**Product**
A closed AC servo motor with a plain shaft, a shaft oil seal and a built-in serial encoder. It drives the feed axes of machine tools.

**Who needs it**
- Machine-tool builders who already use our amplifiers and cables.
- 12,000 a year. Mid-priced: cost matters, but not at the expense of life.

**Performance**
- 3 kW at 2000 rpm: 14.3 N m lasting, 42.9 N m peak, 2500 rpm at most.
- Amplifier: 200 V class, 11 A rated, 33 A peak. Rated motor voltage 150 V.
- Shaft limits: 2058 N across the tip, 980 N along the shaft.
- Bearing life of 20,000 h at 2000 rpm with a mean side load of 900 N at the tip.
- 131,072 counts a turn, over a 5 V RS-485 pair.

**Fits to**
- Flange 176 mm square; pilot 114.3 +0/-0.025, 3 high; four M12 bolts on a 200 mm circle, tightened from behind.
- Shaft 35 +0.010/0, standing out 79 mm, 75 usable.
- Receptacles: MS3102A22-22P for power, ten-pin CM10 for the encoder.
- M8 lifting eyes.

**Limits**
- 180 mm behind the mounting face, 160 mm above the axis, 18 kg.

**Environment**
- Coolant outside, gear oil at the shaft. IP67 except at the shaft passage.
- Runs at 0 to 40 °C on an aluminium plate of 300 x 300 x 20 mm; stored at -15 to 70 °C.

**Service**
- The encoder can come off and go back without timing the motor again.

**Making it**
- We are a servo-motor maker with our own lines. No hand winding.
- Longer and shorter models will follow. A new length may not need a new casting die or press tool.

## Design

**What the ratings ask**

3000 W at 2000 rpm is 14.3 N m, so torque and power agree. The voltage does not: √3 × 150 V × 11 A is 2.86 kVA, less than the 3 kW at the shaft. I keep the torques and currents, which the axis and amplifier depend on, and let the voltage rise if the buyer agrees.

The side load sets the bearings. It acts 96 mm ahead of the front bearing's middle, and the bearings stand 85 mm apart. The front one therefore carries 2058 × 181/85 = 4.4 kN and the rear one 2.3 kN.

**A short, wide motor**

The 176 mm flange leaves room for a 160 mm stator in an aluminium frame. I take a 117 mm bore and a 60 mm stack. At peak torque the shear in the air gap is 42.9 / (2π × 0.0585² × 0.06) = 33 kPa.

A slimmer rotor would have less inertia, but torque goes with diameter squared times length. A 90 mm bore needs a 101 mm stack, and the motor would then reach about 204 mm behind the face against the 180 allowed. The wide one ends at 162.5 mm.

**Twelve teeth wound singly**

A one-piece stator ring has fewer parts to join, but the winding nozzle must pass between finished coils. These stand little more than 1 mm apart at the closest, and the wire alone is 1.25 mm. So each tooth is a separate stack of 120 sheets, wound in the open by machine. The ring is then closed and welded on its outside.

Each coil has 50 turns. Two coils in series, and two such pairs in parallel, make a phase of the star. At 11 A each wire carries 5.5 A, or 4.5 A/mm². With ten poles and an estimated 0.128 Wb linked per phase, torque is 1.5 × 5 × 0.128 × 15.6 = 15 N m. The same flux gives about 165 V between lines at 2000 rpm.

**Rotor and air gap**

Twenty loaf-shaped NdFeB magnets lie in two rows on a ten-sided S355 core. A moulded PA6-GF30 cage between the rows centres them. At 2500 rpm each 27 g magnet pulls outward with about 100 N, which is 0.12 MPa on its bonded face. A glass-yarn band backs up the bond. The rotor is 115.6 mm over the band and clears the bore by 0.7 mm a side.

**Shaft, bearings and seal**

The shaft is C45. A groove round its output end would take 2 mm of the usable 75, so the grinding relief is turned 0.6 mm into the shoulder's face. A wheel with a bevelled side runs out there. The highest plain stress is in the 35 mm at the relief's floor: 2058 N × 75.6 mm over 4209 mm³ is 37 MPa, before the notch is counted. The circlip's groove comes close, with 2058 N × 87 mm over 5177 mm³, or 35 MPa, and its corners are sharp too.

The front bearing is a 6208, held both ways. A push on the shaft passes through a circlip to the inner ring, and from the outer ring to a retainer plate with four M4 screws, 245 N each. A pull goes to the flange's shoulder. The rear 6206 slides in its seat against a wave washer of 140 N/mm, compressed 1.6 mm to about 220 N, so the frame can grow with heat.

The oil seal is 40 x 58 x 8. Its track runs at 5.2 m/s at top speed, so it is induction hardened to about 55 HRC and then ground. The retainer's screw holes are blind, so none leads past the seal.

**A frame between two castings**

One deep cast housing would save a joint, but every new length would need a new die. I use a 6063-T6 extrusion, sawn to length, between an A380 flange and an A380 rear bracket. Four M8 screws at each end go into the frame, so no bolt runs the motor's length. The frame's corners are cut back to leave 13 mm from each M12 bolt's centre to the barrel, enough for a 24 mm washer.

Hot aluminium lets go of steel. The stator is therefore bonded in and cured at 130 °C. On cooling to 20 °C the frame would shrink 11 × 10⁻⁶ × 160 × 110 = 0.19 mm more than the stator, so it still grips at working heat. That grip also distorts the frame, so its spigots and O-ring grooves are finished after the cure, true to the stator's bore.

**An encoder with its own spindle**

A code disc on the motor shaft would need no coupling. But at the track's 19.5 mm radius one count is 0.9 µm, so a side shift of 0.01 mm in the rear bearing reads as about ten counts. The disc would also sit some 100 mm from the fixed bearing, with heat moving it about 0.1 mm across a 0.4 mm reading gap.

So the 46 mm glass disc turns on a short spindle in two 6800 bearings. An Oldham coupling with sintered hubs and a PA6-GF30 slider joins the shafts. The wings are 7 and 5 mm wide, so it goes together at one angle only. Sprung fingers take up the play, and the slider has 0.85 mm of float on each side. A dowel clocks the encoder's base to the bracket.

**Leads, boards and sealing**

Four copper bars in a moulded ring join the coil tails. Each is 1.21 x 3 mm, or 3 A/mm² at 11 A. Three 2 mm² leads rise through a window into a connector box, where their loops let the receptacle lift 35 mm for soldering. The earth lead is screwed to the bracket. Six thin wires run from the encoder's main board to its receptacle.

O-rings seal both frame joints, the encoder base, the cap and the small receptacle. Flat HNBR gaskets lie in 1.6 mm seats under the box and the power receptacle, so the screws clamp metal on metal.

**Processes for 12,000 a year**

- **Die castings** (flange, bracket, box, encoder base): drafted and cored to thin walls, with 0.6 mm of stock on machined faces. Lands in the bracket close the ends of the frame's eight grooves. Six of them are each cored by a 6 mm pin, and a rubber plug shuts the hole.
- **Stampings:** sheets and retainer. The bus bars are blanked, then rolled.
- **Mouldings:** glass-filled PPS for insulators and connection ring, glass-filled PBT for emitter holder and cap.
- **Turned parts:** shaft, core, spindle and bearing spacer.
- **Steel-rule dies:** slot film and gaskets.

A new length reuses the castings, the extrusion die and the sheet die. It does need other magnets and a new steel-rule die for the slot film.

**Assembly and service**

1. Wind the teeth, close the ring, join the coils, varnish, bond into the frame and finish the spigots.
2. Fit the front bearing and retainer to the flange, press the rotor through, then add circlip and seal.
3. Guide the rotor into the stator on a fixture, against the magnets' pull.
4. Add the bracket, solder the leads, and close the box.
5. Build the encoder aside, couple it, screw it on, plug it in and close the cap. Stick the hot-surface mark on the frame.

The encoder comes off with four M4 screws. The cap is notched round their heads, so it can stay closed.

**Check against the brief**

- **14.3 N m at 11 A:** to be tested; about 15 estimated.
- **42.9 N m at 33 A:** to be tested; the estimate is 43, so there is no margin. If it falls short, the stack must grow; 17.5 mm are free behind the face.
- **2500 rpm:** to be tested. The winding makes about 205 V there, so the amplifier must weaken the field.
- **150 V rated:** missed; about 168 V under load. Fewer turns would cure that, but take 11 × 168/150 = 12.3 A for the same torque, and 37 A instead of 33 at peak. A question to the buyer: which may rise, the voltage or the current?
- **Shaft limits of 2058 and 980 N:** the 980 N is met, at under half the 2 kN to which the retainer is sprung. The 2058 N isn't shown yet: the shaft's fatigue strength must be worked out with the notches of the relief and the circlip's groove. Held constantly, the side load would wear out the front bearing in roughly 2400 h.
- **20,000 h at 900 N:** to be tested. Fatigue allows it: the front bearing carries 1.9 kN against a rating of about 29 kN, which gives some 29,000 h. The grease may not last as long in the rear bracket, which is estimated at 102 to 114 °C. The 6206 therefore has high-temperature grease and FKM seals, but its grease life must still be worked out for 114 °C, and that of the front 6208, which has ordinary grease, for the flange's heat.
- **131,072 counts and serial link:** the disc and electronics are laid out for it; to be tested.
- **Flange, pilot, shaft, receptacles:** met in size; the shaft keeps its 35 mm over all the usable 75. Check both pinouts against real cables.
- **Lifting eyes:** missed; only the thread is right, two M8. A 20 mm collar overhangs the edge of its seat by about 4 mm. The frame needs a flat under the whole collar; its place beside the M12 bolts must be worked out, and the eyes proof-loaded sideways.
- **Size and mass:** met: 162.5 mm behind the face, 141 mm above the axis, 16 kg.
- **IP67, oil at the shaft, storage:** to be tested. The oil seal is plain nitrile, so the test must also show that its lip stays below about 100 °C.
- **40 °C on the plate:** missed for the encoder, the rest to be tested. The winding is estimated at 117 to 131 °C. The wire is class F, and so is the slot film, which is PEN. PET film costs less, but is usually rated near 130 °C and would set the limit. PBT is rated little higher, so the mouldings round the coils are PPS. The static seals on the rear bracket are HNBR for 150 °C, as plain nitrile is usually rated near 100 °C. The encoder's own temperature must be worked out, and its LED, chips, connectors, glues, mouldings and bearing grease chosen for it. Frame and bracket can burn a hand, so the machine must guard them, and the frame carries a hot-surface mark on top for service.
- **Encoder off and on:** met for timing. The dowel's 0.2 mm of play allows about a quarter of a degree. With five pole pairs that is 1.25° electrical, which costs under 0.1% of the torque, but the axis needs its zero set again. The slider's fingers lose grip as they creep in the heat; the loss over the motor's life must be worked out and tested. If play returns, the slider needs a plastic that creeps less.
- **No hand winding:** met.
- **New lengths:** met for casting dies and press tools; only the film's steel-rule die changes.
- **Cost:** not costed; parts, tools and labour must be added up for 12,000 a year.

The model that follows doesn't yet have the eyes' seats, or encoder parts rated for the heat. Both hold up its release. So do the shaft's fatigue sum, the grease life of both motor bearings and the buyer's answer on the voltage.

design.py (build123d, millimetres) builds the pieces and their assembly, and ends with product, the parts list, where each made piece names the folder of its shop programs. Its other words: bodies: what moves as one, the first standing still; joins: how the copies of a body hold; joints: a tree, each at 0 in the pose drawn; cables: drawn only; order: each copy with the way it comes from, and how far; show: about six seconds of the product at work; stands: false if it is held, hung or bolted down; mounted: what a wall, door or bench holds; part_of: the larger machine; in_place: wound, tied or threaded where it sits; yearly: how many are made in a year; spec: the ratings, loads, sizes and flows of such a product; drives: what moves each axis; tools: tool points with their payload; tolerances: datums, sizes and fits that matter, by piece. Part 1 of 3:

FILE: design.py
"""3 kW AC servo motor with a 176 mm flange, oil seal and serial encoder.

Pieces that lie on the motor's axis are built along their own Z, which points to the rear; their Y is up.
Names that end in _AT are distances behind the mounting face, except TONGUE_AT and BEAD_AT, which are measured from the axis.
"""
from functools import cache
from math import asin, cos, degrees, radians, sin, sqrt, tan

from build123d import *


# Metric screws: pitch, tap drill, clearance hole
PITCH = {2: 0.4, 2.5: 0.45, 3: 0.5, 4: 0.7, 5: 0.8, 8: 1.25}
TAP_DRILL = {2: 1.6, 2.5: 2.05, 3: 2.5, 4: 3.3, 5: 4.2, 8: 6.8}
CLEAR = {2.5: 2.9, 3: 3.4, 4: 4.5, 5: 5.5, 8: 9}
DRILL_POINT = 140
SPRING_WASHER = {3: (3.1, 5.9, 0.7), 4: (4.1, 7.6, 1), 5: (5.1, 9.2, 1.3), 8: (8.2, 15, 2)}  # JIS B1251: bore, outside, thickness
STOCK = 0.6  # on the faces of a die casting that are machined
SPIGOT_L, SPIGOT_PLAY = 5, 0.04
CORD, GROOVE_W, GROOVE_DEPTH, GROOVE_LAND = 1.5, 2.15, 1.15, 1.4  # O-rings on the spigots
LEAD_IN = 0.5
BASE = (Align.CENTER, Align.CENTER, Align.MIN)

# Front flange
FLANGE, FLANGE_CORNERS, FLANGE_T, FLANGE_PARTING, FLANGE_DRAFT = 176, 230, 17, 11.5, 1.5
AXIS_Z = FLANGE / 2
MOUNT_PCD, MOUNT_HOLE, MOUNT_CHAMFER = 200, 13.5, 0.3  # for M12 bolts
PILOT_D, PILOT_H = 114.3, 3
DISH_IN, DISH_OUT, DISH_DEPTH = 68, 104, 4.5  # the recess round the oil seal
NOTCH_W, NOTCH_DEPTH, NOTCH_OUT = 19, 10.5, 1.5
WALL, RIB = 6, 4  # of both end castings
FLANGE_ROOM, POCKET_WALL, POCKET_DEPTH, MOUNT_BOSS, BOSS_CORE_D, BOSS_CORE_L = 162, 3, 11, 22, 6, 8.5

# Frame
FRAME_AT, BRACKET_AT, ENCODER_AT, BACK_AT = 18.5, 93, 124, 162.5
FRAME, BARREL, LOBE, LOBE_R = 175, 174, 56, 2
FRAME_L = BRACKET_AT - FRAME_AT
FLUTE_Y, FLUTE_W, FLUTE_WALL, FLUTE_VEE = 35.5, 10, 5.5, 120
BODY_PCD, BODY_ANGLE = 184, 30
EYE_AT = 66
EYE_Y = BODY_PCD / 2 * cos(radians(BODY_ANGLE))
FRAME_RAW_BORE, FRONT_BORE, REAR_BORE, RECESS_D, RECESS_L = 156, 158, 160.04, 166, 5.3
BODY_THREAD = 20
HOT_MARK, HOT_MARK_T = 40, 0.2  # the label on top of the frame

# Bearings and seal: bore, outside, width
FRONT_BEARING, FRONT_BEARING_AT = (40, 80, 18), 8  # 6208
REAR_BEARING, REAR_BEARING_AT = (30, 62, 16), 94  # 6206
SMALL_BEARING = (10, 19, 5)  # 6800
SEAL = (40, 58, 8)
SEAL_LIP_D, SEAL_LIP_T, FRONT_RELIEF_D = 55, 2, 69
CIRCLIP_GROOVE, CIRCLIP_T, CIRCLIP_SLOT = 37.5, 1.75, 1.85  # DIN 471, 40 mm
RETAINER, RETAINER_R, RETAINER_BORE, RETAINER_T, RETAINER_PCD = 84, 9, 70, 3.42, 94
RETAINER_GAP, RETAINER_THREAD, RETAINER_SINK = 0.15, 8, 9  # the screws spring the plate across the gap, which clamps the outer ring with 2 kN
RETAINER_AT = FRONT_BEARING_AT + FRONT_BEARING[2]
# Wave washers: bore, outside, thickness, waves, free height
REAR_WAVE, WAVE_ROOM = (52, 61, 0.6, 4, 4.1), 2.5  # 140 N/mm, which is 220 N as fitted
SMALL_WAVE, SPACER_L = (15.7, 18.7, 0.2, 3, 2), 1.2  # 20 N/mm, which is 16 N as fitted

# Rear bracket
BRACKET_L, BRACKET_DRAFT, BRACKET_BLEND = ENCODER_AT - BRACKET_AT, 1, 8
BOX_PAD_W = 84
BRACKET_FLOOR, COUPLING_WAY, ENCODER_SEAT_D, ENCODER_SEAT_L = 5.5, 48, 62, 6.5
BOSS_AT, BOSS_D, LOBE_WALL, FLUTE_LAND = 110, 9, 2.5, 1.2
LAND_CORE, PLUG_D, PLUG_L = (82.3, 32), 6, 5
RIB_H, RIB_ANGLES = 4, [a + 90 * k for k in range(4) for a in (30, 60)]  # between the winding's terminals, and 3 clear of its bars
BOX_THREAD, BASE_THREAD, EARTH_THREAD = 8.5, 9.5, 7.5
WINDOW_AT, WINDOW_L, WINDOW_W, WINDOW_R = 108, 14, 22, 4  # the leads' way up
EARTH_AT, EARTH, TERMINAL_T, TERMINAL_L, BARREL_D = 112.5, (-12, 44.5), 0.8, 12, 4.2

# Connector box and power receptacle (MS3102A22-22P)
BOX_AT, BOX, BOX_H, BOX_DRAFT, BOX_R = 99, 44, 31, 1.2, 2.5
FOOT_FROM, FOOT_TO, FOOT_SPAN, FOOT_H = -4.5, 24.5, 82, 7.5
BOX_SCREWS = [(x, y) for x in (0, 19.5) for y in (-35, 35)]
BOX_ROOM, BOX_BOSS, BOX_FLOOR, BOX_LIFT, BOX_CORES, BOX_CORE_D, BOX_CORE_L = 36, 5, 4, 0.5, 35.5, 4, 12
GASKET_T, GASKET_FITTED, GASKET_WEB, POWER_GASKET = 2, 1.6, 3.5, 39.5  # both gaskets lie in seats, so that the screws clamp metal on metal
POWER_FLANGE, POWER_FLANGE_R, POWER_FLANGE_T, POWER_HOLES, POWER_HOLE_D, POWER_TOP = 41.3, 4, 3.2, 31.75, 3.2, 141
POWER_THREAD, POWER_PITCH, POWER_TURNS, POWER_LIP = 34.9, 25.4 / 18, 9, 2.6  # 1 3/8-18 UNEF
POWER_BACK_D, POWER_BACK_L, POWER_PIN, POWER_PINS, POWER_CUP = 31.8, 7, 3.6, 10, 13

# Stator: 12 teeth
TEETH, STATOR_D, STATOR_BORE, SHEET, SHEETS, STACK_AT = 12, 160, 117, 0.5, 120, 31.5
STACK = SHEET * SHEETS
TOOTH_W, TIP_Y, YOKE_Y, SLOT_OPENING, TIP_T, SLOT_R = 14, 61, 71, 4, 1.6, 0.5
TONGUE_AT, TONGUE_R, WELD_NOTCH = 76.4, 1.2, 0.8
TOOTH_ANGLES = [75 - k * 360 / TEETH for k in range(TEETH)]
PEG_Y, PEG_D, PEG_L, POST_D, POST_L = 72.7, 2.5, 3, 2, 2.5
FILM, FILM_R, YOKE_FLAP, TIP_FLAP, SKIRT = 0.25, 0.3, 11.7, 7, 10
LINER_OUT, SEAT_R = 2.5, 1.5  # the film stands out past the stack, for creepage
LINER_L, SEAT_H = STACK + 2 * LINER_OUT, LINER_OUT + SEAT_R
CHEEK_H, CHEEK_IN, CHEEK_OUT = 15, 118, 149
WIRE, TURNS, COIL_BUILD, COIL_GAP = 1.25, 50, 9.1, 0.6
RING_AT = STACK_AT + STACK + CHEEK_H
RING_FLOOR, RING_H, RING_D, RING_WALL, TAIL_R, TAIL_HOLE = 2, 6, 150, 1.8, 69.3, 1.8
BAR_T, BAR_H, BAR_PLAY, BAR_END = 1.21, 3, 0.2, 5
BAR_R = {bar: 55 + 3.2 * k for k, bar in enumerate(("U", "V", "W", "star"))}
BAR_FROM = {"U": 110, "V": 180, "W": 180, "star": 0}  # each bar runs clockwise from behind this angle
BAR_AT = RING_AT + RING_FLOOR
FORK_H, PRONG, WIRE_Z, TAIL_SLOT, LEAD_SLOT = 7.5, 1.9, 5.5, 1.3, 2
LEAD_D, LEAD_X, EARTH_X = 2.6, {"U": -9.5, "V": -2, "W": 5.5}, 11.5
CLIP_Y, CLIP_L, CLIP_T = 70.5, 5, 1.6

# Rotor: 10 poles
POLES, CORE_FLATS, CORE_BORE, CORE_FIT = 10, 105, 46, 0.05
END_RING_D, END_RING_L, CORE_DISH_D, CORE_DISH_L = 111, 6, 78, 6
MAGNET_W, MAGNET_T, MAGNET_CROWN, MAGNET_ROWS, BAND_T = 29, 5, 40, 2, 0.3
MAGNET_L = STACK / MAGNET_ROWS
CAGE_D, CAGE_T, CAGE_LUG, CAGE_PLAY = 113, 1.2, 8, 0.1
FLATS_L, CORE_AT = STACK + CAGE_T, STACK_AT - CAGE_T / 2
SHAFT_D, SHAFT_OUT, SHAFT_USABLE = 35, 79, 75
SEAL_TRACK, COLLAR_D, REAR_SHOULDER_D, JOURNAL_FIT = 39.9, 50, 37, 0.01
RELIEF_W, RELIEF_DEPTH, CENTRE_D = 2, 0.3, 4
FACE_RELIEF_W, FACE_RELIEF_DEPTH = 1, 0.6  # in the output end's shoulder, so that all of the usable length is ground

# Oldham coupling
STUB_D, STUB_FIT, HUB_BORE = 10, 0.005, 9.98
HUB_D, HUB_T, HUB_NECK_D, HUB_NECK_L, WING_SPAN = 17, 4.5, 13, 2, 42
WINGS = ((1, 7), (-1, 5))  # side and width: they differ, so that the coupling goes together at one angle only
WING_SLOT = 2  # in the wide wing, for balance
HUB_L = HUB_T + HUB_NECK_L
HUB_AT = REAR_BEARING_AT + REAR_BEARING[2]
SLIDER_BORE, SLIDER_WEB, SLIDER_FLOAT, FENCE_BORE, JAW_H, JAW_T, JAW_LEAD = 12, 1.6, 0.85, 19.4, 4.5, 1.6, 0.5
FINGER_GAP, FINGER_SLOT, BEAD_AT, BEAD_R = 0.3, 1.4, 19.5, 1.2
FINGER_GRIP = 0.2  # each finger is bent so far, and holds its wing against the fixed jaw, also when hot: no backlash

# Encoder base and cap
OCTAGON, OCTAGON_SIDE, BASE_T, CAP_FLANGE_T = 85, 56, 7, 7.5
ENCODER_PCD, BASE_SCREW_ANGLE, CAP_SCREW_ANGLE = 92, 38, 54
BASE_NICK_L, BASE_NICK_T, BASE_NICK_DEPTH = 38, 4.5, 0.6
DOWEL_D, DOWEL_L, DOWEL_OUT, DOWEL_ANGLE, DOWEL_SEAT, DOWEL_HOLE = 3, 8, 3, 46, 2.98, 3.2  # clocks the encoder to the bracket
CAP_AT = ENCODER_AT + BASE_T
CAP_L, CAP_D, CAP_DRAFT, CAP_EDGE, CAP_FLANGE_EDGE, CAP_NOTCH = BACK_AT - CAP_AT, 81, 3, 3, 0.6, 9
CAP_WALL, EAR_WALL, CAP_MOUTH, CAP_REBATE_D, PAD_CORE = 2.5, 1.4, 76, 80, ((-17.5, 39.4), (-14, 40.2))
SIGNAL_AT, SIGNAL_X, SIGNAL_TOP, SIGNAL_PAD, PAD_BLEND = 152, -13.5, 51, 21, 7
SIGNAL_FLANGE, SIGNAL_FLANGE_T, SIGNAL_HOLES, SIGNAL_D = 20.6, 2.3, 15.5, 14
SIGNAL_BACK_D, SIGNAL_BACK_L, SIGNAL_CUP = 11.6, 6, 8.5

# Inside the encoder, measured from the base's seat
DECK_Z, DECK_D, STEP_D, STEP_H, BASE_ROOM_D, BASE_ROOM_Z = 10, 75.8, 48.8, 1, 54, 5
SPINDLE_BOSS_D, SPINDLE_BOSS_Z, SPINDLE_LIP_D = 26, 1, 16.5
SPINDLE_Z = HUB_AT + 2 * HUB_L + SLIDER_WEB + 2 * SLIDER_FLOAT - ENCODER_AT
BOSS_Z = SPINDLE_Z + 2 * SMALL_BEARING[2] + SPACER_L
DETECTOR_W, DETECTOR_FROM, DETECTOR_TO, DETECTOR_T, CHIP_H, READ_GAP = 32, -14, -32, 1, 1, 0.4
DETECTOR_SCREWS, DETECTOR_PAD_L, DETECTOR_PAD_W = [(-13, -26), (13, -26)], 8, 5.5  # outside the disc, so that the board can be set and changed
DISC_Z = BOSS_Z + DETECTOR_T + CHIP_H + READ_GAP
DISC_D, DISC_T, DISC_PLAY, DISC_HUB_D, TRACK_R = 46, 1, 0.06, 22, 19.5
HOLDER_BORE, HOLDER_WALL, HOLDER_H, HOLDER_PCD, COLUMN_D = 49, 1.6, 13.5, 59, 6
EMITTER_D, EMITTER_L, EMITTER_RIM_D, EMITTER_RIM_T, EMITTER_LEADS, EMITTER_SEAT = 4.7, 5.8, 5.4, 1, 2.54, 4.5  # TO-46
EMITTER_TAB_W, EMITTER_TAB_R, EMITTER_TAB_ANGLE = 1.2, 4, 45  # the index tab on the rim of a TO-46 can, beside the cathode
RIM_ROOM, TAB_PLAY = EMITTER_RIM_T + 0.3, 0.4  # in the emitter's seat
MAIN_Z, MAIN_D, MAIN_T = DECK_Z + HOLDER_H, 66, 1.6
LINK_Y, LINK_PINS, LINK_PITCH, LINK_PIN, LINK_SOCKET_H, LINK_REACH = -29.5, 9, 2, 0.5, 4.3, 3.2
SOCKET, SOCKET_PINS, SOCKET_PITCH, PLUG_OUT = (19, 4), 6, 1.25, 4.7


def polar(r, angle):
    return r * cos(radians(angle)), r * sin(radians(angle))


def square_of(d, angle):
    """Four places on a circle."""
    return [polar(d / 2, angle + 90 * k) for k in range(4)]


def corners(side):
    """Four places on a square."""
    return [(x * side / 2, y * side / 2) for x, y in ((1, 1), (-1, 1), (-1, -1), (1, -1))]


def lean(height, angle):
    return height * tan(radians(angle))


def half_section(*points):
    """What a revolve about Z turns, from (diameter, z) points."""
    with BuildSketch(Plane.XZ) as section:
        with BuildLine():
            Polyline([(d / 2, z) for d, z in points], close=True)
        make_face()
    return section.sketch


def spigot(d, seat, way):
    """(diameter, z) points of a spigot with its O-ring groove, from its root to its end."""
    root, near, far = d - 2 * GROOVE_DEPTH, seat + way * GROOVE_LAND, seat + way * (GROOVE_LAND + GROOVE_W)
    end = seat + way * SPIGOT_L
    return [(d, seat), (d, near), (root, near), (root, far), (d, far), (d, end - way * LEAD_IN), (d - 2 * LEAD_IN, end)]


def drill_depth(size, thread):
    """To the end of the full diameter, under a thread of that depth."""
    return thread + 2 * PITCH[size]


def point_length(d):
    return lean(d / 2, 90 - DRILL_POINT / 2)


@cache
def tapped_hole(size, thread):
    """A blind tapped hole that runs down from z = 0."""
    core, depth = TAP_DRILL[size], drill_depth(size, thread)
    with BuildPart() as hole:
        revolve(half_section((0, 0), (size, 0), (size, -thread), (core, -thread), (core, -depth), (0, -depth - point_length(core))), Axis.Z)
    return hole.part


def cored_hole(d, start, waist, end):
    """Two pins that meet at the waist, and leave stock for a drill of d."""
    small = d - STOCK - 2 * lean(max(waist - start, end - waist), 3)
    with BuildPart() as pins:
        revolve(half_section((0, start), (small + 2 * lean(waist - start, 3), start), (small, waist), (small + 2 * lean(end - waist, 3), end), (0, end)), Axis.Z)
    return pins.part


def recess(face, way):
    """(diameter, z) points of the bore that takes a spigot of the frame."""
    return [(RECESS_D + 1, face), (RECESS_D, face + way), (RECESS_D, face + way * RECESS_L), (FLANGE_ROOM - 1, face + way * RECESS_L)]


def body_outline(blend):
    """The section of frame and rear bracket: a cross over a circle."""
    with BuildSketch() as outline:
        Rectangle(FRAME, 2 * LOBE)
        Rectangle(2 * LOBE, FRAME)
        fillet(outline.vertices().filter_by(lambda v: max(abs(v.X), abs(v.Y)) > LOBE + 1), LOBE_R)
        with BuildSketch(mode=Mode.PRIVATE) as barrel:
            Circle(BARREL / 2)
            Rectangle(FRAME - 2 * WALL, FRAME - 2 * WALL, mode=Mode.INTERSECT)
        add(barrel.sketch)
        fillet(outline.vertices().filter_by(lambda v: abs(Vector(v).length - BARREL / 2) < 0.01), blend)
    return outline.sketch


# ---------------------------------------------------------------- housing

FLANGE_BOSS_END = RETAINER_AT - RETAINER_GAP
SEAL_SEAT_END = SEAL[2] - PILOT_H


def flange_outline():
    with BuildSketch() as outline:
        Rectangle(FLANGE, FLANGE)
        Circle(FLANGE_CORNERS / 2, mode=Mode.INTERSECT)
        fillet(outline.vertices(), 3)
    return outline.sketch


def screw_notches(width):
    """They run out through the flange's rim."""
    with BuildSketch() as notches:
        for k, (x, y) in enumerate(square_of(BODY_PCD, BODY_ANGLE)):
            with Locations(Location((x, y), 90 * k)):
                with Locations((NOTCH_OUT + NOTCH_W / 2, 0)):
                    SlotCenterToCenter(NOTCH_W, width)
    return notches.sketch


def round_off(r):
    """Rounds the outside corners of the sketch in hand, and drops what is narrower than 2 r."""
    offset(amount=-r)
    offset(amount=r)


def pockets(sketch, depth, draft, r=0.6):
    """The steel that cores a casting out, with round edges at its end."""
    with BuildPart() as steel:
        extrude(sketch, depth, taper=draft)
        fillet(steel.faces().filter_by(Plane.XY).group_by(Axis.Z)[-1 if depth > 0 else 0].edges(), r)
    return steel.part


@cache
def flange_casting():
    """The front flange as it leaves the die."""
    top, front = FLANGE_BOSS_END + STOCK, -PILOT_H - STOCK
    land, boss_d, web = FRAME_AT + STOCK, FRONT_BEARING[1] + 2 * WALL, DISH_DEPTH + WALL
    with BuildPart() as flange:
        extrude(Plane.XY.offset(FLANGE_PARTING) * flange_outline(), FLANGE_T - FLANGE_PARTING, taper=FLANGE_DRAFT)
        extrude(Plane.XY.offset(FLANGE_PARTING) * flange_outline(), -FLANGE_PARTING - STOCK, taper=FLANGE_DRAFT)
        # The land that the frame stands on, the pilot, and the room for the coil ends
        extrude(Plane.XY.offset(FLANGE_T) * body_outline(1), land - FLANGE_T, taper=3)
        revolve(half_section((0, front), (PILOT_D + 1, front), (PILOT_D + 1.4, 0), (0, 0)), Axis.Z)
        step = FRAME_AT - RECESS_L + STOCK
        revolve(half_section((0, land), (RECESS_D - 1, land), (RECESS_D - 1.8, step), (FLANGE_ROOM, step), (FLANGE_ROOM - 0.8, WALL + 1), (FLANGE_ROOM - 2.8, WALL), (DISH_OUT + 16, WALL), (DISH_OUT + 6, web), (0, web)), Axis.Z, mode=Mode.SUBTRACT)
        # Bearing boss, retainer screw bosses and ribs
        revolve(half_section((0, web), (boss_d + 5, web), (boss_d + 1.5, web + 2), (boss_d, top), (0, top)), Axis.Z)
        with BuildSketch(Plane.XY.offset(web)):
            with Locations(square_of(RETAINER_PCD, 45)):
                Circle(BOSS_D / 2 + 1)
        extrude(amount=top - web, taper=2)
        with BuildPart(mode=Mode.PRIVATE) as ribs:
            with BuildSketch(Plane.XY.offset(WALL - 1)):
                with PolarLocations((boss_d + FLANGE_ROOM) / 4, 8):
                    Rectangle((FLANGE_ROOM - boss_d) / 2 + 3, RIB + 1)
            extrude(amount=top - WALL, taper=2.5)
            revolve(half_section((0, 0), (FRAME, 0), (FRAME, web + 2), (DISH_OUT + 12, web + 2), (boss_d, top - 3), (0, top - 3)), Axis.Z, mode=Mode.INTERSECT)
        add(ribs.part)
        # Cored seats and the dish round the seal
        revolve(half_section((0, front), (SEAL[1] - 1, front), (SEAL[1] - 1.8, SEAL_SEAT_END - STOCK), (SEAL_LIP_D - 1, SEAL_SEAT_END - STOCK), (SEAL_LIP_D - 1.6, FRONT_BEARING_AT + STOCK),
                             (FRONT_BEARING[1] - 2.2, FRONT_BEARING_AT + STOCK), (FRONT_BEARING[1] - 0.7, top), (0, top)), Axis.Z, mode=Mode.SUBTRACT)
        revolve(half_section((DISH_IN, front), (DISH_OUT + 1, front), (DISH_OUT, DISH_DEPTH - 1), (DISH_OUT - 2, DISH_DEPTH), (DISH_IN + 3, DISH_DEPTH), (DISH_IN + 1, DISH_DEPTH - 1)), Axis.Z, mode=Mode.SUBTRACT)
        extrude(Plane.XY.offset(-STOCK) * screw_notches(NOTCH_W + 0.6), NOTCH_DEPTH + STOCK, taper=3, mode=Mode.SUBTRACT)
        # The corners are cored from the mounting face, round a boss for each bolt
        with BuildSketch(Plane.XY.offset(-STOCK), mode=Mode.PRIVATE) as hollow:
            add(flange_outline())
            offset(amount=-POCKET_WALL - 0.3, kind=Kind.INTERSECTION)
            Circle(FLANGE_ROOM / 2 + POCKET_WALL, mode=Mode.SUBTRACT)
            add(screw_notches(NOTCH_W + 2 * POCKET_WALL), mode=Mode.SUBTRACT)
            with PolarLocations(MOUNT_PCD / 2, 4, 45):
                Circle(MOUNT_BOSS / 2, mode=Mode.SUBTRACT)
            with PolarLocations(MOUNT_PCD / 2, 8):
                Rectangle(2 * MOUNT_BOSS, RIB + 1, mode=Mode.SUBTRACT)
            round_off(1.4)
        add(pockets(hollow.sketch, POCKET_DEPTH + STOCK, 3), mode=Mode.SUBTRACT)
        with Locations(square_of(MOUNT_PCD, 45)):
            add(cored_hole(MOUNT_HOLE, -STOCK, FLANGE_PARTING, FLANGE_T), mode=Mode.SUBTRACT)
        with Locations(square_of(BODY_PCD, BODY_ANGLE)):
            add(cored_hole(CLEAR[8], NOTCH_DEPTH, FLANGE_PARTING, land), mode=Mode.SUBTRACT)
        # The retainer's bosses are cored from both ends, and a web stays between the pins
        for z, d, depth, draft in ((DISH_DEPTH, BOSS_CORE_D, BOSS_CORE_L, 3), (top, TAP_DRILL[4] - 0.3, -drill_depth(4, RETAINER_THREAD) - STOCK / 2, 2.5)):
            with BuildSketch(Plane.XY.offset(z)):
                with Locations(square_of(RETAINER_PCD, 45)):
                    Circle(d / 2)
            extrude(amount=depth, taper=draft, mode=Mode.SUBTRACT)
    return flange.part


# Turned faces as (diameter, z) points, each in the way its tool runs
FLANGE_FACE = [(PILOT_D - 2 * LEAD_IN, -PILOT_H), (PILOT_D, LEAD_IN - PILOT_H), (PILOT_D, 0), (FLANGE_CORNERS + 2, 0)]
FLANGE_SEAL_SEAT = [(SEAL[1] + 1.2, -PILOT_H), (SEAL[1], 1 - PILOT_H), (SEAL[1], SEAL_SEAT_END), (SEAL_LIP_D, SEAL_SEAT_END)]
FLANGE_BEARING_SEAT = [(FRONT_BEARING[1] + 2, FLANGE_BOSS_END), (FRONT_BEARING[1], FLANGE_BOSS_END - 1), (FRONT_BEARING[1], FRONT_BEARING_AT), (FRONT_RELIEF_D, FRONT_BEARING_AT),
                       (FRONT_RELIEF_D, SEAL_SEAT_END + SEAL_LIP_T), (SEAL_LIP_D, SEAL_SEAT_END + SEAL_LIP_T)]
FLANGE_RECESS = recess(FRAME_AT, -1)


@cache
def make_front_flange():
    far, out = FLANGE_BOSS_END + 2, FLANGE_CORNERS + 2
    with BuildPart() as flange:
        add(flange_casting())
        revolve(half_section((0, -PILOT_H), *FLANGE_FACE, (out, -far), (0, -far)), Axis.Z, mode=Mode.SUBTRACT)
        revolve(half_section((0, -PILOT_H), *FLANGE_SEAL_SEAT, *FLANGE_BEARING_SEAT[::-1], (DISH_OUT + 10, FLANGE_BOSS_END), (DISH_OUT + 10, far), (0, far)), Axis.Z, mode=Mode.SUBTRACT)
        revolve(half_section((out, FRAME_AT), *FLANGE_RECESS, (FLANGE_ROOM - 1, far), (out, far)), Axis.Z, mode=Mode.SUBTRACT)
        with Locations(Plane.XY.offset(FLANGE_T)):
            with Locations(square_of(MOUNT_PCD, 45)):
                CounterSinkHole(MOUNT_HOLE / 2, MOUNT_HOLE / 2 + MOUNT_CHAMFER, counter_sink_angle=90)
        with Locations(square_of(BODY_PCD, BODY_ANGLE)):
            Hole(CLEAR[8] / 2)
        with Locations([(x, y, FLANGE_BOSS_END) for x, y in square_of(RETAINER_PCD, 45)]):  # blind, so that none leads past the oil seal
            add(tapped_hole(4, RETAINER_THREAD), mode=Mode.SUBTRACT)
    return flange.part


def frame_section():
    """The extruded section, with a port at tap size for each body screw."""
    with BuildSketch() as section:
        add(body_outline(1))
        half, root = FLUTE_W / 2, FLUTE_WALL + lean(FLUTE_W / 2, 90 - FLUTE_VEE / 2)
        with PolarLocations(FRAME / 2, 4):
            with Locations((0, -FLUTE_Y), (0, FLUTE_Y)):
                Polygon((1, half), (-FLUTE_WALL, half), (-root, 0), (-FLUTE_WALL, -half), (1, -half), align=None, mode=Mode.SUBTRACT)
        fillet(section.vertices().filter_by(lambda v: abs(min(abs(v.X), abs(v.Y)) - FLUTE_Y) < half + 0.1), 0.5)
        Circle(FRAME_RAW_BORE / 2, mode=Mode.SUBTRACT)
        with Locations(square_of(BODY_PCD, BODY_ANGLE)):
            Circle(TAP_DRILL[8] / 2, mode=Mode.SUBTRACT)
    return section.sketch


FRAME_BORES = [(REAR_BORE + 1, FRAME_L + SPIGOT_L), (REAR_BORE, FRAME_L + SPIGOT_L - 1), (REAR_BORE, STACK_AT - FRAME_AT), (FRONT_BORE, STACK_AT - FRAME_AT), (FRONT_BORE, -SPIGOT_L)]
FRAME_SPIGOT_D = RECESS_D - SPIGOT_PLAY
FRAME_SPIGOTS = [spigot(FRAME_SPIGOT_D, 0, -1), spigot(FRAME_SPIGOT_D, FRAME_L, 1)]
EYE_MOUTH, EYE_THREAD = 10, 16  # an M8 eye bolt of DIN 580 or JIS B1168 seats on its collar; the hole drains into the flute
EYE_HOLES = [((side * LOBE, side * EYE_Y, EYE_AT - FRAME_AT), (side, 0, 0)) for side in (-1, 1)]  # for lifting eyes


@cache
def make_frame():
    with BuildPart() as frame:
        extrude(frame_section(), FRAME_L)
        revolve(half_section((0, -SPIGOT_L), *FRAME_SPIGOTS[0][::-1], *FRAME_SPIGOTS[1], (0, FRAME_L + SPIGOT_L)), Axis.Z)
        revolve(half_section((0, FRAME_L + SPIGOT_L), *FRAME_BORES, (0, -SPIGOT_L)), Axis.Z, mode=Mode.SUBTRACT)
        with Locations([(x, y, z) for x, y in square_of(BODY_PCD, BODY_ANGLE) for z in (0, FRAME_L)]):
            Hole(8 / 2, BODY_THREAD)
        with Locations([Plane(mouth, z_dir=out) for mouth, out in EYE_HOLES]):
            add(tapped_hole(8, EYE_THREAD), mode=Mode.SUBTRACT)
            Cone(8 / 2, EYE_MOUTH / 2, (EYE_MOUTH - 8) / 2, align=(Align.CENTER, Align.CENTER, Align.MAX), mode=Mode.SUBTRACT)
    return frame.part


REAR_BOSS_Z, BOSS_TOP_Z, EARTH_Z = REAR_BEARING_AT - BRACKET_AT, BOSS_AT - BRACKET_AT, EARTH_AT - BRACKET_AT
WAVE_SEAT_Z = REAR_BOSS_Z + REAR_BEARING[2] + WAVE_ROOM
ENCODER_SEAT_Z = BRACKET_L - ENCODER_SEAT_L


BRACKET_TOP = Plane((0, FRAME / 2, 0), x_dir=(0, 0, 1), z_dir=(0, 1, 0))  # x runs to the rear
BRACKET_BOX_SCREWS = [(BOX_AT - BRACKET_AT + x, y) for x, y in BOX_SCREWS]
FLOOR_Z, BRACKET_ROOM = BRACKET_L - BRACKET_FLOOR, RECESS_D - 1
ROOM_WALL = [(BRACKET_ROOM, -STOCK), (BRACKET_ROOM - 2 * lean(FLOOR_Z, 2), FLOOR_Z - 1)]


LAND_CORES = [Vector(LAND_CORE[0], side * LAND_CORE[1]).rotate(Axis.Z, angle) for angle in (0, 180, 270) for side in (-1, 1)]


@cache
def lobe_pockets():
    """They stop short of the frame's flutes, which end on solid lands. A pin cores each land that the slide doesn't, and a plug shuts its hole"""
    half, wall = FLUTE_W / 2 + FLUTE_LAND, FLUTE_WALL + FLUTE_LAND / 2
    with BuildSketch(Plane.XY.offset(-STOCK)) as hollow:
        Rectangle(FRAME - 2 * LOBE_WALL, 2 * (LOBE - LOBE_WALL))
        Rectangle(2 * (LOBE - LOBE_WALL), FRAME - 2 * LOBE_WALL)
        Circle(RECESS_D / 2 + LOBE_WALL, mode=Mode.SUBTRACT)
        Rectangle(FRAME, 2 * FLUTE_Y, mode=Mode.SUBTRACT)
        Rectangle(2 * FLUTE_Y, FRAME, mode=Mode.SUBTRACT)
        Rectangle(FOOT_SPAN - 3, FRAME, align=(Align.CENTER, Align.MIN), mode=Mode.SUBTRACT)
        with PolarLocations(FRAME / 2, 4):
            with Locations((0, -FLUTE_Y), (0, FLUTE_Y)):
                Polygon((0, half), (-wall, half), (-wall - half, 0), (-wall, -half), (0, -half), align=None, mode=Mode.SUBTRACT)
        round_off(1.6)
        with Locations(LAND_CORES):
            Circle(PLUG_D / 2)
    return pockets(hollow.sketch, FLOOR_Z + STOCK, 2)


@cache
def bracket_casting():
    """The rear bracket as it leaves the die."""
    back, room_foot = BRACKET_L + STOCK, ROOM_WALL[1][0]
    boss_d, boss_end = REAR_BEARING[1] + 2 * WALL, REAR_BOSS_Z
    with BuildPart() as bracket:
        extrude(Plane.XY.offset(-STOCK) * body_outline(BRACKET_BLEND), back + STOCK, taper=BRACKET_DRAFT)
        with BuildSketch(Plane.XY.offset(-STOCK)):
            with Locations((0, FRAME / 2 - 2)):
                Rectangle(BOX_PAD_W + 1, 6)
        extrude(amount=back + STOCK, taper=BRACKET_DRAFT)
        # The room for the coil ends, the bearing boss, ribs and screw bosses
        revolve(half_section((0, -STOCK), *ROOM_WALL, (room_foot - 2, FLOOR_Z), (boss_d + 4, FLOOR_Z), (boss_d + 2, FLOOR_Z - 1), (boss_d, boss_end), (0, boss_end)), Axis.Z, mode=Mode.SUBTRACT)
        with BuildSketch(Plane.XY.offset(FLOOR_Z + 1)):
            for angle in RIB_ANGLES:
                with PolarLocations((boss_d + BRACKET_ROOM) / 4, 1, angle):
                    Rectangle((BRACKET_ROOM - boss_d) / 2 + 1, RIB + 1)
        extrude(amount=-RIB_H - 1, taper=3.5)
        for places, top in ((square_of(ENCODER_PCD, BASE_SCREW_ANGLE), BOSS_TOP_Z), ([EARTH], EARTH_Z - STOCK)):
            with BuildSketch(Plane.XY.offset(FLOOR_Z + 1)):
                with Locations(places):
                    Circle(BOSS_D / 2)
            extrude(amount=top - FLOOR_Z - 1, taper=3.5)
        # Cored seats and lobes
        revolve(half_section((0, boss_end), (REAR_BEARING[1] - 0.7, boss_end), (REAR_BEARING[1] - 2.2, WAVE_SEAT_Z - STOCK), (COUPLING_WAY + 0.8, WAVE_SEAT_Z - STOCK), (COUPLING_WAY, ENCODER_SEAT_Z),
                             (ENCODER_SEAT_D - 1.8, ENCODER_SEAT_Z), (ENCODER_SEAT_D - 0.8, back), (0, back)), Axis.Z, mode=Mode.SUBTRACT)
        add(lobe_pockets(), mode=Mode.SUBTRACT)
        # What the slide cores under the connector box: the window, a hollow under each foot and leads for the screws
        with BuildSketch(BRACKET_TOP.offset(1)):
            with Locations((WINDOW_AT - BRACKET_AT, 0)):
                RectangleRounded(WINDOW_L, WINDOW_W, WINDOW_R)
        extrude(amount=-8, taper=3.5, mode=Mode.SUBTRACT)
        with BuildSketch(BRACKET_TOP.offset(1)) as hollows:
            for side in (-1, 1):
                with Locations((BRACKET_L / 2, side * 25)):
                    Rectangle(BRACKET_L - 6, 11)
                with Locations((BRACKET_L / 2, side * 33)):
                    Rectangle(11, 10)
            fillet(hollows.vertices(), 2)
        extrude(amount=-5.2, taper=4.5, mode=Mode.SUBTRACT)
        with BuildSketch(BRACKET_TOP.offset(1)):
            with Locations(BRACKET_BOX_SCREWS):
                Circle(TAP_DRILL[5] / 2 - 0.2)
        extrude(amount=-BOX_THREAD, taper=3.5, mode=Mode.SUBTRACT)
    return bracket.part


DOWEL, DOWEL_DEPTH = polar(ENCODER_PCD / 2, DOWEL_ANGLE), DOWEL_OUT + 0.5
BRACKET_RECESS = recess(0, 1)
BRACKET_BEARING_SEAT = [(REAR_BEARING[1] + 2, REAR_BOSS_Z), (REAR_BEARING[1] + 0.02, REAR_BOSS_Z + 1), (REAR_BEARING[1] + 0.02, WAVE_SEAT_Z), (COUPLING_WAY - 2, WAVE_SEAT_Z)]
BRACKET_ENCODER_SEAT = [(ENCODER_SEAT_D + 1, BRACKET_L), (ENCODER_SEAT_D, BRACKET_L - 1), (ENCODER_SEAT_D, ENCODER_SEAT_Z + STOCK), (ENCODER_SEAT_D - 3, ENCODER_SEAT_Z + STOCK)]


@cache
def make_rear_bracket():
    out, front = FLANGE_CORNERS, -2
    with BuildPart() as bracket:
        add(bracket_casting())
        revolve(half_section((out, 0), *BRACKET_RECESS, (FLANGE_ROOM - 1, front), (out, front)), Axis.Z, mode=Mode.SUBTRACT)
        revolve(half_section((0, REAR_BOSS_Z), *BRACKET_BEARING_SEAT, (0, WAVE_SEAT_Z)), Axis.Z, mode=Mode.SUBTRACT)
        revolve(half_section((out, BRACKET_L), *BRACKET_ENCODER_SEAT, (0, ENCODER_SEAT_Z + STOCK), (0, BRACKET_L + 2), (out, BRACKET_L + 2)), Axis.Z, mode=Mode.SUBTRACT)
        with BuildSketch(BRACKET_TOP):
            Rectangle(FRAME, FRAME)
        extrude(amount=2, mode=Mode.SUBTRACT)
        with Locations(BRACKET_TOP):
            with Locations(BRACKET_BOX_SCREWS):
                add(tapped_hole(5, BOX_THREAD), mode=Mode.SUBTRACT)
        with Locations(square_of(BODY_PCD, BODY_ANGLE)):
            Hole(CLEAR[8] / 2)
        with Locations([(x, y, BRACKET_L) for x, y in square_of(ENCODER_PCD, BASE_SCREW_ANGLE)]):
            add(tapped_hole(4, BASE_THREAD), mode=Mode.SUBTRACT)
        with Locations((*DOWEL, BRACKET_L)):
            Hole(DOWEL_HOLE / 2, DOWEL_DEPTH)
        with Locations(Location((*EARTH, EARTH_Z), (180, 0, 0))):  # a bare spot face for the earth terminal
            Cylinder(BOSS_D / 2, 2 * STOCK, align=BASE, mode=Mode.SUBTRACT)
            add(tapped_hole(4, EARTH_THREAD), mode=Mode.SUBTRACT)
    return bracket.part


BOX_WINDOW = (WINDOW_AT - BOX_AT, 0)
BOX_GASKET = (WINDOW_L + 2 * GASKET_WEB + 2, WINDOW_W + 2 * GASKET_WEB + 2, WINDOW_R + 2)
BOX_GASKET_RIM, BOX_GASKET_HOLE = (BOX_GASKET[0] - 1, BOX_GASKET[1] - 1, BOX_GASKET[2] - 0.5), (WINDOW_L - 2, WINDOW_W - 2, WINDOW_R - 1)
POWER_THREAD_DEPTH, POWER_GASKET_RIM, POWER_GASKET_BORE = 8, POWER_GASKET - 0.4, POWER_BACK_D + 0.6


@cache
def box_casting():
    """The connector box as it leaves the die. Its front stands clear over the frame."""
    top = BOX_H + STOCK
    with BuildPart() as box:
        with BuildSketch(Plane.XY.offset(BOX_LIFT)):
            RectangleRounded(BOX, BOX, BOX_R)
        extrude(amount=top - BOX_LIFT, taper=BOX_DRAFT)
        with BuildSketch(Plane.XY.offset(BOX_LIFT)) as feet:
            half = [(BOX / 2 - 1, BOX / 2 - 5), (FOOT_TO, BOX / 2), (FOOT_TO, FOOT_SPAN / 2), (FOOT_FROM, FOOT_SPAN / 2)]
            Polygon(half + [(x, -y) for x, y in half[::-1]], align=None)
            fillet(feet.vertices().filter_by(lambda v: abs(v.Y) >= BOX / 2), 2)
        extrude(amount=FOOT_H - BOX_LIFT, taper=1.6)
        extrude(feet.sketch, -BOX_LIFT - STOCK, taper=3)
        # The room for the solder cups between four screw bosses, and the window under it
        with BuildSketch(Plane.XY.offset(top), mode=Mode.PRIVATE) as room:
            Rectangle(BOX_ROOM, BOX_ROOM)
            with Locations(corners(BOX_ROOM)):
                RectangleRounded(2 * BOX_BOSS, 2 * BOX_BOSS, 3, mode=Mode.SUBTRACT)
            fillet(room.vertices().filter_by(lambda v: max(abs(v.X), abs(v.Y)) > BOX_ROOM / 2 - 0.1), 1.5)
        add(pockets(room.sketch, BOX_FLOOR - top, 1.8, 0.5), mode=Mode.SUBTRACT)
        with BuildSketch(Plane.XY.offset(-STOCK)):
            with Locations(BOX_WINDOW):
                RectangleRounded(WINDOW_L + 1, WINDOW_W + 1, WINDOW_R + 2)
        extrude(amount=BOX_FLOOR + STOCK, taper=4, mode=Mode.SUBTRACT)
        with BuildSketch(Plane.XY.offset(-STOCK), mode=Mode.PRIVATE) as pins:  # cored corners
            with Locations(corners(BOX_CORES)):
                Circle(BOX_CORE_D / 2)
        add(pockets(pins.sketch, BOX_CORE_L, 2.8), mode=Mode.SUBTRACT)
    return box.part


@cache
def make_connector_box():
    with BuildPart() as box:
        add(box_casting())
        with BuildSketch(Plane.XY):
            Rectangle(2 * FOOT_SPAN, 2 * FOOT_SPAN)
        extrude(amount=-2, mode=Mode.SUBTRACT)
        with BuildSketch(Plane.XY.offset(BOX_H)):
            Rectangle(2 * BOX, 2 * BOX)
        extrude(amount=2, mode=Mode.SUBTRACT)
        with BuildSketch():
            with Locations(BOX_WINDOW):
                RectangleRounded(*BOX_GASKET)
        extrude(amount=GASKET_FITTED, mode=Mode.SUBTRACT)
        with BuildSketch(Plane.XY.offset(BOX_H)):
            RectangleRounded(POWER_GASKET, POWER_GASKET, POWER_FLANGE_R)
        extrude(amount=-GASKET_FITTED, mode=Mode.SUBTRACT)
        with Locations(BOX_SCREWS):
            Hole(CLEAR[5] / 2)
        with Locations([(x, y, BOX_H) for x, y in corners(POWER_HOLES)]):
            add(tapped_hole(3, POWER_THREAD_DEPTH), mode=Mode.SUBTRACT)
    return box.part


def make_box_gasket():
    """Its lip stands into the window as the leads' grommet"""
    with BuildPart() as gasket:
        with BuildSketch():
            RectangleRounded(*BOX_GASKET_RIM)
            RectangleRounded(*BOX_GASKET_HOLE, mode=Mode.SUBTRACT)
        extrude(amount=GASKET_T)
    return gasket.part


def make_receptacle_gasket():
    with BuildPart() as gasket:
        with BuildSketch():
            RectangleRounded(POWER_GASKET_RIM, POWER_GASKET_RIM, POWER_FLANGE_R)
            Circle(POWER_GASKET_BORE / 2, mode=Mode.SUBTRACT)
            with Locations(corners(POWER_HOLES)):
                Circle(POWER_HOLE_D / 2, mode=Mode.SUBTRACT)
        extrude(amount=GASKET_T)
    return gasket.part


def make_bearing_retainer():
    with BuildPart() as retainer:
        with BuildSketch():
            RectangleRounded(RETAINER, RETAINER, RETAINER_R)
            Circle(RETAINER_BORE / 2, mode=Mode.SUBTRACT)
        extrude(amount=RETAINER_T)
        with Locations([(x, y, RETAINER_T) for x, y in square_of(RETAINER_PCD, 45)]):
            CounterSinkHole(CLEAR[4] / 2, RETAINER_SINK / 2, counter_sink_angle=90)
    return retainer.part


# ---------------------------------------------------------------- stator

def make_lamination():
    """One sheet of one tooth, which lies on Y. Its tongue keys into its neighbour's groove, under a notch for the weld."""
    half = 180 / TEETH
    joint, tip = 90 - half, 90 - half + degrees(SLOT_OPENING / STATOR_BORE)
    flank = [polar(STATOR_BORE / 2 - 2, tip), polar(STATOR_BORE / 2 + TIP_T, tip), (TOOTH_W / 2 + 3, TIP_Y), (TOOTH_W / 2, TIP_Y), (TOOTH_W / 2, YOKE_Y), (lean(YOKE_Y, half), YOKE_Y), polar(STATOR_D / 2 + 5, joint)]
    with BuildPart() as lamination:
        with BuildSketch() as tooth:
            Polygon(flank + [(-x, y) for x, y in flank[::-1]], align=None)
            Circle(STATOR_D / 2, mode=Mode.INTERSECT)
            Circle(STATOR_BORE / 2, mode=Mode.SUBTRACT)
            fillet(tooth.vertices().filter_by(lambda v: abs(v.X) < lean(YOKE_Y, half) - 1), SLOT_R)
            chamfer(tooth.vertices().group_by(Axis.Y)[-1], WELD_NOTCH)
            with Locations(polar(TONGUE_AT, joint)):
                Circle(TONGUE_R)
            with Locations(polar(TONGUE_AT, 180 - joint)):
                Circle(TONGUE_R + 0.02, mode=Mode.SUBTRACT)
            with Locations((0, PEG_Y)):
                Circle(PEG_D / 2, mode=Mode.SUBTRACT)
        extrude(amount=SHEET)
    return lamination.part


def make_slot_liner():
    """A channel of film on one flank of a tooth; its web lies on x = 0. Its skirt, held open for winding, closes over the coil and parts it from the next phase."""
    depth, (back, down) = YOKE_Y - TIP_Y, polar(SKIRT, 90 - 180 / TEETH)
    with BuildPart() as liner:
        with BuildSketch():
            with BuildLine():
                FilletPolyline((TIP_FLAP, 0), (0, 0), (0, depth), (YOKE_FLAP, depth), (YOKE_FLAP - back, depth - down), radius=FILM_R + FILM)
                offset(amount=FILM, side=Side.RIGHT)
            make_face()
        extrude(amount=LINER_L / 2, both=True)
    return liner.part


@cache
def make_tooth_insulator():
    """Stands on the end of a tooth that lies on Y: a round seat for the wire between two cheeks."""
    with BuildPart() as insulator:
        with BuildSketch():
            with Locations((0, YOKE_Y)):
                Rectangle(28, 10, align=(Align.CENTER, Align.MIN))
            Circle(CHEEK_OUT / 2, mode=Mode.INTERSECT)
        extrude(amount=CHEEK_H, taper=0.6)
        with BuildSketch():
            with Locations((0, TIP_Y)):
                Rectangle(24, 10, align=(Align.CENTER, Align.MAX))
            Circle(CHEEK_IN / 2, mode=Mode.SUBTRACT)
        extrude(amount=CHEEK_H, taper=0.6)
        with BuildSketch(Plane.XZ.offset(-TIP_Y + 0.5)) as seat:
            Rectangle(TOOTH_W, SEAT_H, align=(Align.CENTER, Align.MIN))
            fillet(seat.vertices().group_by(Axis.Y)[-1], SEAT_R - FILM)
        extrude(amount=TIP_Y - YOKE_Y - 1)
        with Locations((0, PEG_Y, 0)):
            Cone(PEG_D / 2 - 0.1, PEG_D / 2 - 0.03, PEG_L, align=(Align.CENTER, Align.CENTER, Align.MAX))
        with Locations((0, PEG_Y, CHEEK_H)):
            Cone(POST_D / 2, POST_D / 2 - 0.1, POST_L, align=(Align.CENTER, Align.CENTER, Align.MIN))
    return insulator.part


def make_coil():
    """Round a tooth that lies on Y: seven layers of seven and six turns, and four more turns at the yoke. Drawn as one solid"""
    inner, low, high, turns = TOOTH_W / 2 + FILM, TIP_Y + FILM, YOKE_Y - FILM, 7
    steps = [low + (high - low) * k / turns for k in range(turns + 1)]
    flank = [(min(lean(y, 180 / TEETH) - COIL_GAP - 0.35, inner + COIL_BUILD), y) for y in steps]
    with BuildPart() as coil:
        with BuildSketch(Plane.XZ, mode=Mode.PRIVATE) as first_turn:
            RectangleRounded(2 * inner, STACK + 2 * SEAT_H, SEAT_R)
        with BuildSketch(Plane.XY.offset(LINER_L / 2)):
            with BuildLine():
                Polyline(flank[0], (inner + FILM_R, low), (inner, low + FILM_R), (inner, high - FILM_R), (inner + FILM_R, high), flank[-1])
                for a, b in zip(flank, flank[1:]):
                    SagittaArc(a, b, -0.3)
            make_face()
        sweep(path=first_turn.sketch.wire())
    return coil.part


def coil_tails():
    """(angle, bar) of each coil's tail: two neighbouring coils of opposite hand are in series, and two such pairs in parallel make a phase."""
    return list(zip(TOOTH_ANGLES, [bar for pair in range(TEETH // 2) for bar in ("star", "UVW"[pair % 3])[::-1 if pair % 2 else 1]]))


def bar_forks(bar):
    """(angle, slot) of a bus bar's terminals, anticlockwise: one for each of its tails, and one for a phase's lead."""
    forks = [(angle, TAIL_SLOT) for angle, name in coil_tails() if name == bar]
    if bar in LEAD_X:
        forks.append((90 - degrees(asin(LEAD_X[bar] / BAR_R[bar])), LEAD_SLOT))
    return sorted(((angle - BAR_FROM[bar]) % -360 + BAR_FROM[bar], slot) for angle, slot in forks)


def bar_angles(bar):
    """Where a bus bar starts and ends, anticlockwise."""
    forks, past = bar_forks(bar), degrees(BAR_END / BAR_R[bar])
    return forks[0][0] - past, forks[-1][0] + past


def bus_bar(bar):
    """A strip on edge. Its forks stand clear of the ring; each takes a wire, and is pinched shut over it and fused."""
    r, (start, end) = BAR_R[bar], bar_angles(bar)

    def strip(angle, sweep, height):
        with BuildSketch(Plane.XZ.rotated((0, 0, angle)), mode=Mode.PRIVATE) as section:
            with Locations((r, height / 2)):
                Rectangle(BAR_T, height)
        revolve(section.sketch, Axis.Z, sweep)

    with BuildPart() as bus:
        strip(start, end - start, BAR_H)
        for angle, slot in bar_forks(bar):
            width = degrees((slot + 2 * PRONG) / r)
            strip(angle - width / 2, width, FORK_H)
            with BuildSketch(Plane.YZ.rotated((0, 0, angle)).offset(r)):
                with Locations((0, FORK_H)):
                    SlotCenterToCenter(2 * (FORK_H - WIRE_Z), slot, rotation=90)
            extrude(amount=BAR_T, both=True, mode=Mode.SUBTRACT)
    return bus.part


def make_star_bar():
    return bus_bar("star")


def make_u_bar():
    return bus_bar("U")


def make_v_bar():
    return bus_bar("V")


def make_w_bar():
    return bus_bar("W")

@cache
def make_connection_ring():
    """Four channels for the bus bars, each with a stop; outside them, holes for the coils' tails and a clip for each lead."""
    channel, draft = BAR_T + BAR_PLAY, 0.1
    bore, rim = 2 * (min(BAR_R.values()) - RING_WALL) - channel, 2 * (max(BAR_R.values()) + RING_WALL) + channel
    with BuildPart() as ring:
        revolve(half_section((bore, RING_FLOOR), (rim, RING_FLOOR), (rim - draft, RING_H), (bore + draft, RING_H)), Axis.Z)
        for r in BAR_R.values():
            revolve(half_section((2 * r - channel, RING_FLOOR), (2 * r + channel, RING_FLOOR), (2 * r + channel + draft, RING_H), (2 * r - channel - draft, RING_H)), Axis.Z, mode=Mode.SUBTRACT)
        with BuildSketch(Plane.XY.offset(RING_FLOOR)):
            for bar, r in BAR_R.items():
                with PolarLocations(r, 1, bar_angles(bar)[1] + degrees((RING_WALL / 2 + BAR_PLAY) / r)):
                    Rectangle(channel + RING_WALL / 2, RING_WALL)
        extrude(amount=BAR_H, taper=1)
        with BuildSketch(Plane.XY.offset(RING_FLOOR)):
            with Locations([(x + side * (LEAD_D + CLIP_T) / 2, CLIP_Y) for x in LEAD_X.values() for side in (-1, 1)]):
                RectangleRounded(CLIP_T, CLIP_L, 0.5)
        extrude(amount=FORK_H, taper=0.6)
        with BuildSketch():
            Circle(RING_D / 2)
            Circle(bore / 2, mode=Mode.SUBTRACT)
            for r, d in ((PEG_Y, POST_D + 0.2), (TAIL_R, TAIL_HOLE)):
                with PolarLocations(r, TEETH, TOOTH_ANGLES[0]):
                    Circle(d / 2, mode=Mode.SUBTRACT)
        extrude(amount=RING_FLOOR)
    return ring.part


# ---------------------------------------------------------------- rotor

CORE_L = FLATS_L + END_RING_L
SHAFT_END = HUB_AT + HUB_L
# The shaft's steps from the front: diameter, from, to, and the end that has a shoulder with its relief groove; 2 puts the relief into the shoulder's face
SHAFT_STEPS = [(SHAFT_D, -SHAFT_OUT, SHAFT_USABLE - SHAFT_OUT, 2),
               (SEAL_TRACK, SHAFT_USABLE - SHAFT_OUT, FRONT_BEARING_AT - CIRCLIP_SLOT, 0),
               (CIRCLIP_GROOVE, FRONT_BEARING_AT - CIRCLIP_SLOT, FRONT_BEARING_AT, 0),
               (FRONT_BEARING[0] + JOURNAL_FIT, FRONT_BEARING_AT, RETAINER_AT, 1),
               (COLLAR_D, RETAINER_AT, CORE_AT, 0),
               (CORE_BORE + CORE_FIT, CORE_AT, CORE_AT + CORE_L - CORE_DISH_L, -1),
               (REAR_SHOULDER_D, CORE_AT + CORE_L - CORE_DISH_L, REAR_BEARING_AT, 0),
               (REAR_BEARING[0] + JOURNAL_FIT, REAR_BEARING_AT, HUB_AT, -1),
               (STUB_D + STUB_FIT, HUB_AT, SHAFT_END, -1)]
SHAFT_CHAMFERS = {0: (1, 0), 1: (1, 0), 5: (0, 1), 7: (0, LEAD_IN), 8: (0, LEAD_IN)}  # at the front and rear of a step


def shaft_outline(reliefs=True):
    """(diameter, z) points from the front to the rear."""
    points = []
    for k, (d, start, end, shoulder) in enumerate(SHAFT_STEPS):
        front, rear = SHAFT_CHAMFERS.get(k, (0, 0))
        neck = d - 2 * RELIEF_DEPTH
        if shoulder < 0 and reliefs:
            points += [(neck, start), (neck, start + RELIEF_W), (d, start + RELIEF_W)]
        else:
            points += [(d - 2 * front, start), (d, start + front)] if front else [(d, start)]
        if shoulder > 1 and reliefs:
            points += [(d, end + FACE_RELIEF_DEPTH), (d + 2 * FACE_RELIEF_W, end)]
        elif shoulder > 0 and reliefs:
            points += [(d, end - RELIEF_W), (neck, end - RELIEF_W), (neck, end)]
        else:
            points += [(d, end - rear), (d - 2 * rear, end)] if rear else [(d, end)]
    return points


def make_shaft():
    centre = lean(CENTRE_D / 2, 60)
    with BuildPart() as shaft:
        revolve(half_section((0, centre - SHAFT_OUT), (CENTRE_D, -SHAFT_OUT), *shaft_outline(), (CENTRE_D, SHAFT_END), (0, SHAFT_END - centre)), Axis.Z)
    return shaft.part


CORE_INSIDE = [(CORE_DISH_D + 2, CORE_L), (CORE_DISH_D, CORE_L - 1), (CORE_DISH_D, CORE_L - CORE_DISH_L), (CORE_BORE, CORE_L - CORE_DISH_L), (CORE_BORE, 1), (CORE_BORE + 2, 0)]


def make_rotor_core():
    """A hub with a flat for each pole; the magnets stop against its end ring. That ring and the front face are drilled as far as balancing to G2.5 asks."""
    with BuildPart() as core:
        with BuildSketch():
            RegularPolygon(CORE_FLATS / 2, POLES, major_radius=False)
        extrude(amount=FLATS_L)
        revolve(half_section((0, FLATS_L), (END_RING_D, FLATS_L), (END_RING_D, CORE_L - LEAD_IN), (END_RING_D - 2 * LEAD_IN, CORE_L), (0, CORE_L)), Axis.Z)
        revolve(half_section((0, CORE_L), *CORE_INSIDE, (0, 0)), Axis.Z, mode=Mode.SUBTRACT)
    return core.part


def make_magnet():
    """Two in a row make a pole; once they are bonded and banded, the poles are magnetised north and south in turn."""
    with BuildPart() as magnet:
        with BuildSketch():
            Rectangle(MAGNET_W, MAGNET_T + 1, align=(Align.CENTER, Align.MIN))
            with Locations((0, MAGNET_T - MAGNET_CROWN)):
                Circle(MAGNET_CROWN, mode=Mode.INTERSECT)
        extrude(amount=MAGNET_L)
    return magnet.part


@cache
def make_magnet_cage():
    """A ring on the core's flats, between the two rows. Its lugs lie on the corners, and centre each magnet on its flat."""
    with BuildPart() as cage:
        with BuildSketch() as ring:
            Circle(CAGE_D / 2)
            RegularPolygon((CORE_FLATS + CAGE_PLAY) / 2, POLES, major_radius=False, mode=Mode.SUBTRACT)
        extrude(amount=CAGE_T / 2, both=True)
        with BuildSketch(mode=Mode.PRIVATE) as lugs:
            add(ring.sketch)
            with PolarLocations(CORE_FLATS / 2, POLES, 90):
                Rectangle(2 * MAGNET_T, MAGNET_W + CAGE_PLAY, mode=Mode.SUBTRACT)
            fillet(lugs.vertices().filter_by(lambda v: Vector(v).length > CAGE_D / 2 - 0.01), LEAD_IN)
        for way in (-1, 1):
            extrude(Plane.XY.offset(way * CAGE_T / 2) * lugs.sketch, way * CAGE_LUG, taper=0.6)
    return cage.part


def make_magnet_band():
    """Yarn that lies on the crowns and runs straight between them."""
    with BuildPart() as band:
        with BuildSketch():
            for over, mode in ((BAND_T, Mode.ADD), (0, Mode.SUBTRACT)):
                with BuildSketch(mode=mode):
                    RegularPolygon(CORE_FLATS / 2 + MAGNET_T - MAGNET_CROWN, POLES, rotation=90)
                    offset(amount=MAGNET_CROWN + over)
        extrude(amount=FLATS_L)
    return band.part


def hub_outline():
    with BuildSketch() as outline:
        Circle(HUB_D / 2)
        for side, width in WINGS:
            with Locations((side * WING_SPAN / 4, 0)):
                RectangleRounded(WING_SPAN / 2, width, 1)
        fillet(outline.vertices().filter_by(lambda v: abs(Vector(v).length - HUB_D / 2) < 0.01 and abs(v.Y) > 1), 1)
        with Locations((WING_SPAN / 2, 0)):
            SlotOverall(WING_SPAN - HUB_D - 2, WING_SLOT, mode=Mode.SUBTRACT)
    return outline.sketch


@cache
def make_coupling_hub():
    """Its neck stands on z = 0, and its two wings lie on X, the wide one on +X."""
    with BuildPart() as hub:
        Cylinder(HUB_NECK_D / 2, HUB_NECK_L, align=(Align.CENTER, Align.CENTER, Align.MIN))
        extrude(Plane.XY.offset(HUB_NECK_L) * hub_outline(), HUB_T)
        Hole(HUB_BORE / 2)
    return hub.part


def along_wing(side, length, y, width, mode=Mode.ADD):
    """Adds to the sketch in hand a strip that runs out from the axis on that side, from y to y + width."""
    with Locations((side * length / 2, y + width / 2)):
        Rectangle(length, abs(width), mode=mode)


def slider_jaws():
    """One side of the slider: a fence that lets the wings in only at its two gates. Each gate has a fixed jaw on +Y, and a finger with a bead on -Y."""
    with BuildSketch() as jaws:
        Circle(FENCE_BORE / 2 + JAW_T)
        for side, width in WINGS:
            along_wing(side, WING_SPAN / 2, width / 2, -width - FINGER_GAP, Mode.SUBTRACT)
            along_wing(side, BEAD_AT + LEAD_IN, width / 2, JAW_T)
            along_wing(side, BEAD_AT, -width / 2 - FINGER_GAP, -JAW_T)
            with Locations((side * BEAD_AT, FINGER_GRIP - width / 2 - BEAD_R)):
                Circle(BEAD_R)
        Circle(FENCE_BORE / 2, mode=Mode.SUBTRACT)
    return jaws.sketch


@cache
def make_coupling_slider():
    """A web with the same jaws on both sides, one pair across the other. The web is slotted round the fingers, which are as deep as jaw and web together."""
    sides = Plane.XY.offset(SLIDER_WEB / 2), Plane((0, 0, -SLIDER_WEB / 2), x_dir=(0, 1, 0), z_dir=(0, 0, -1))
    with BuildSketch() as slots:
        for side, width in WINGS:
            along_wing(side, WING_SPAN, FINGER_SLOT - width / 2, -2 * FINGER_SLOT - FINGER_GAP - JAW_T)
        Circle(FENCE_BORE / 2 + JAW_T, mode=Mode.SUBTRACT)
        add(slider_jaws(), mode=Mode.SUBTRACT)
    with BuildPart() as slider:
        Cylinder(WING_SPAN / 2, SLIDER_WEB)
        Hole(SLIDER_BORE / 2)
        for plane in sides:
            extrude(plane * slots.sketch, -SLIDER_WEB, mode=Mode.SUBTRACT)
            extrude(plane * slider_jaws(), -SLIDER_WEB)
            with BuildPart():
                extrude(plane * slider_jaws(), JAW_H, taper=0.6)
                chamfer(edges().group_by(Axis(plane.origin, plane.z_dir))[-1], JAW_LEAD)
    return slider.part
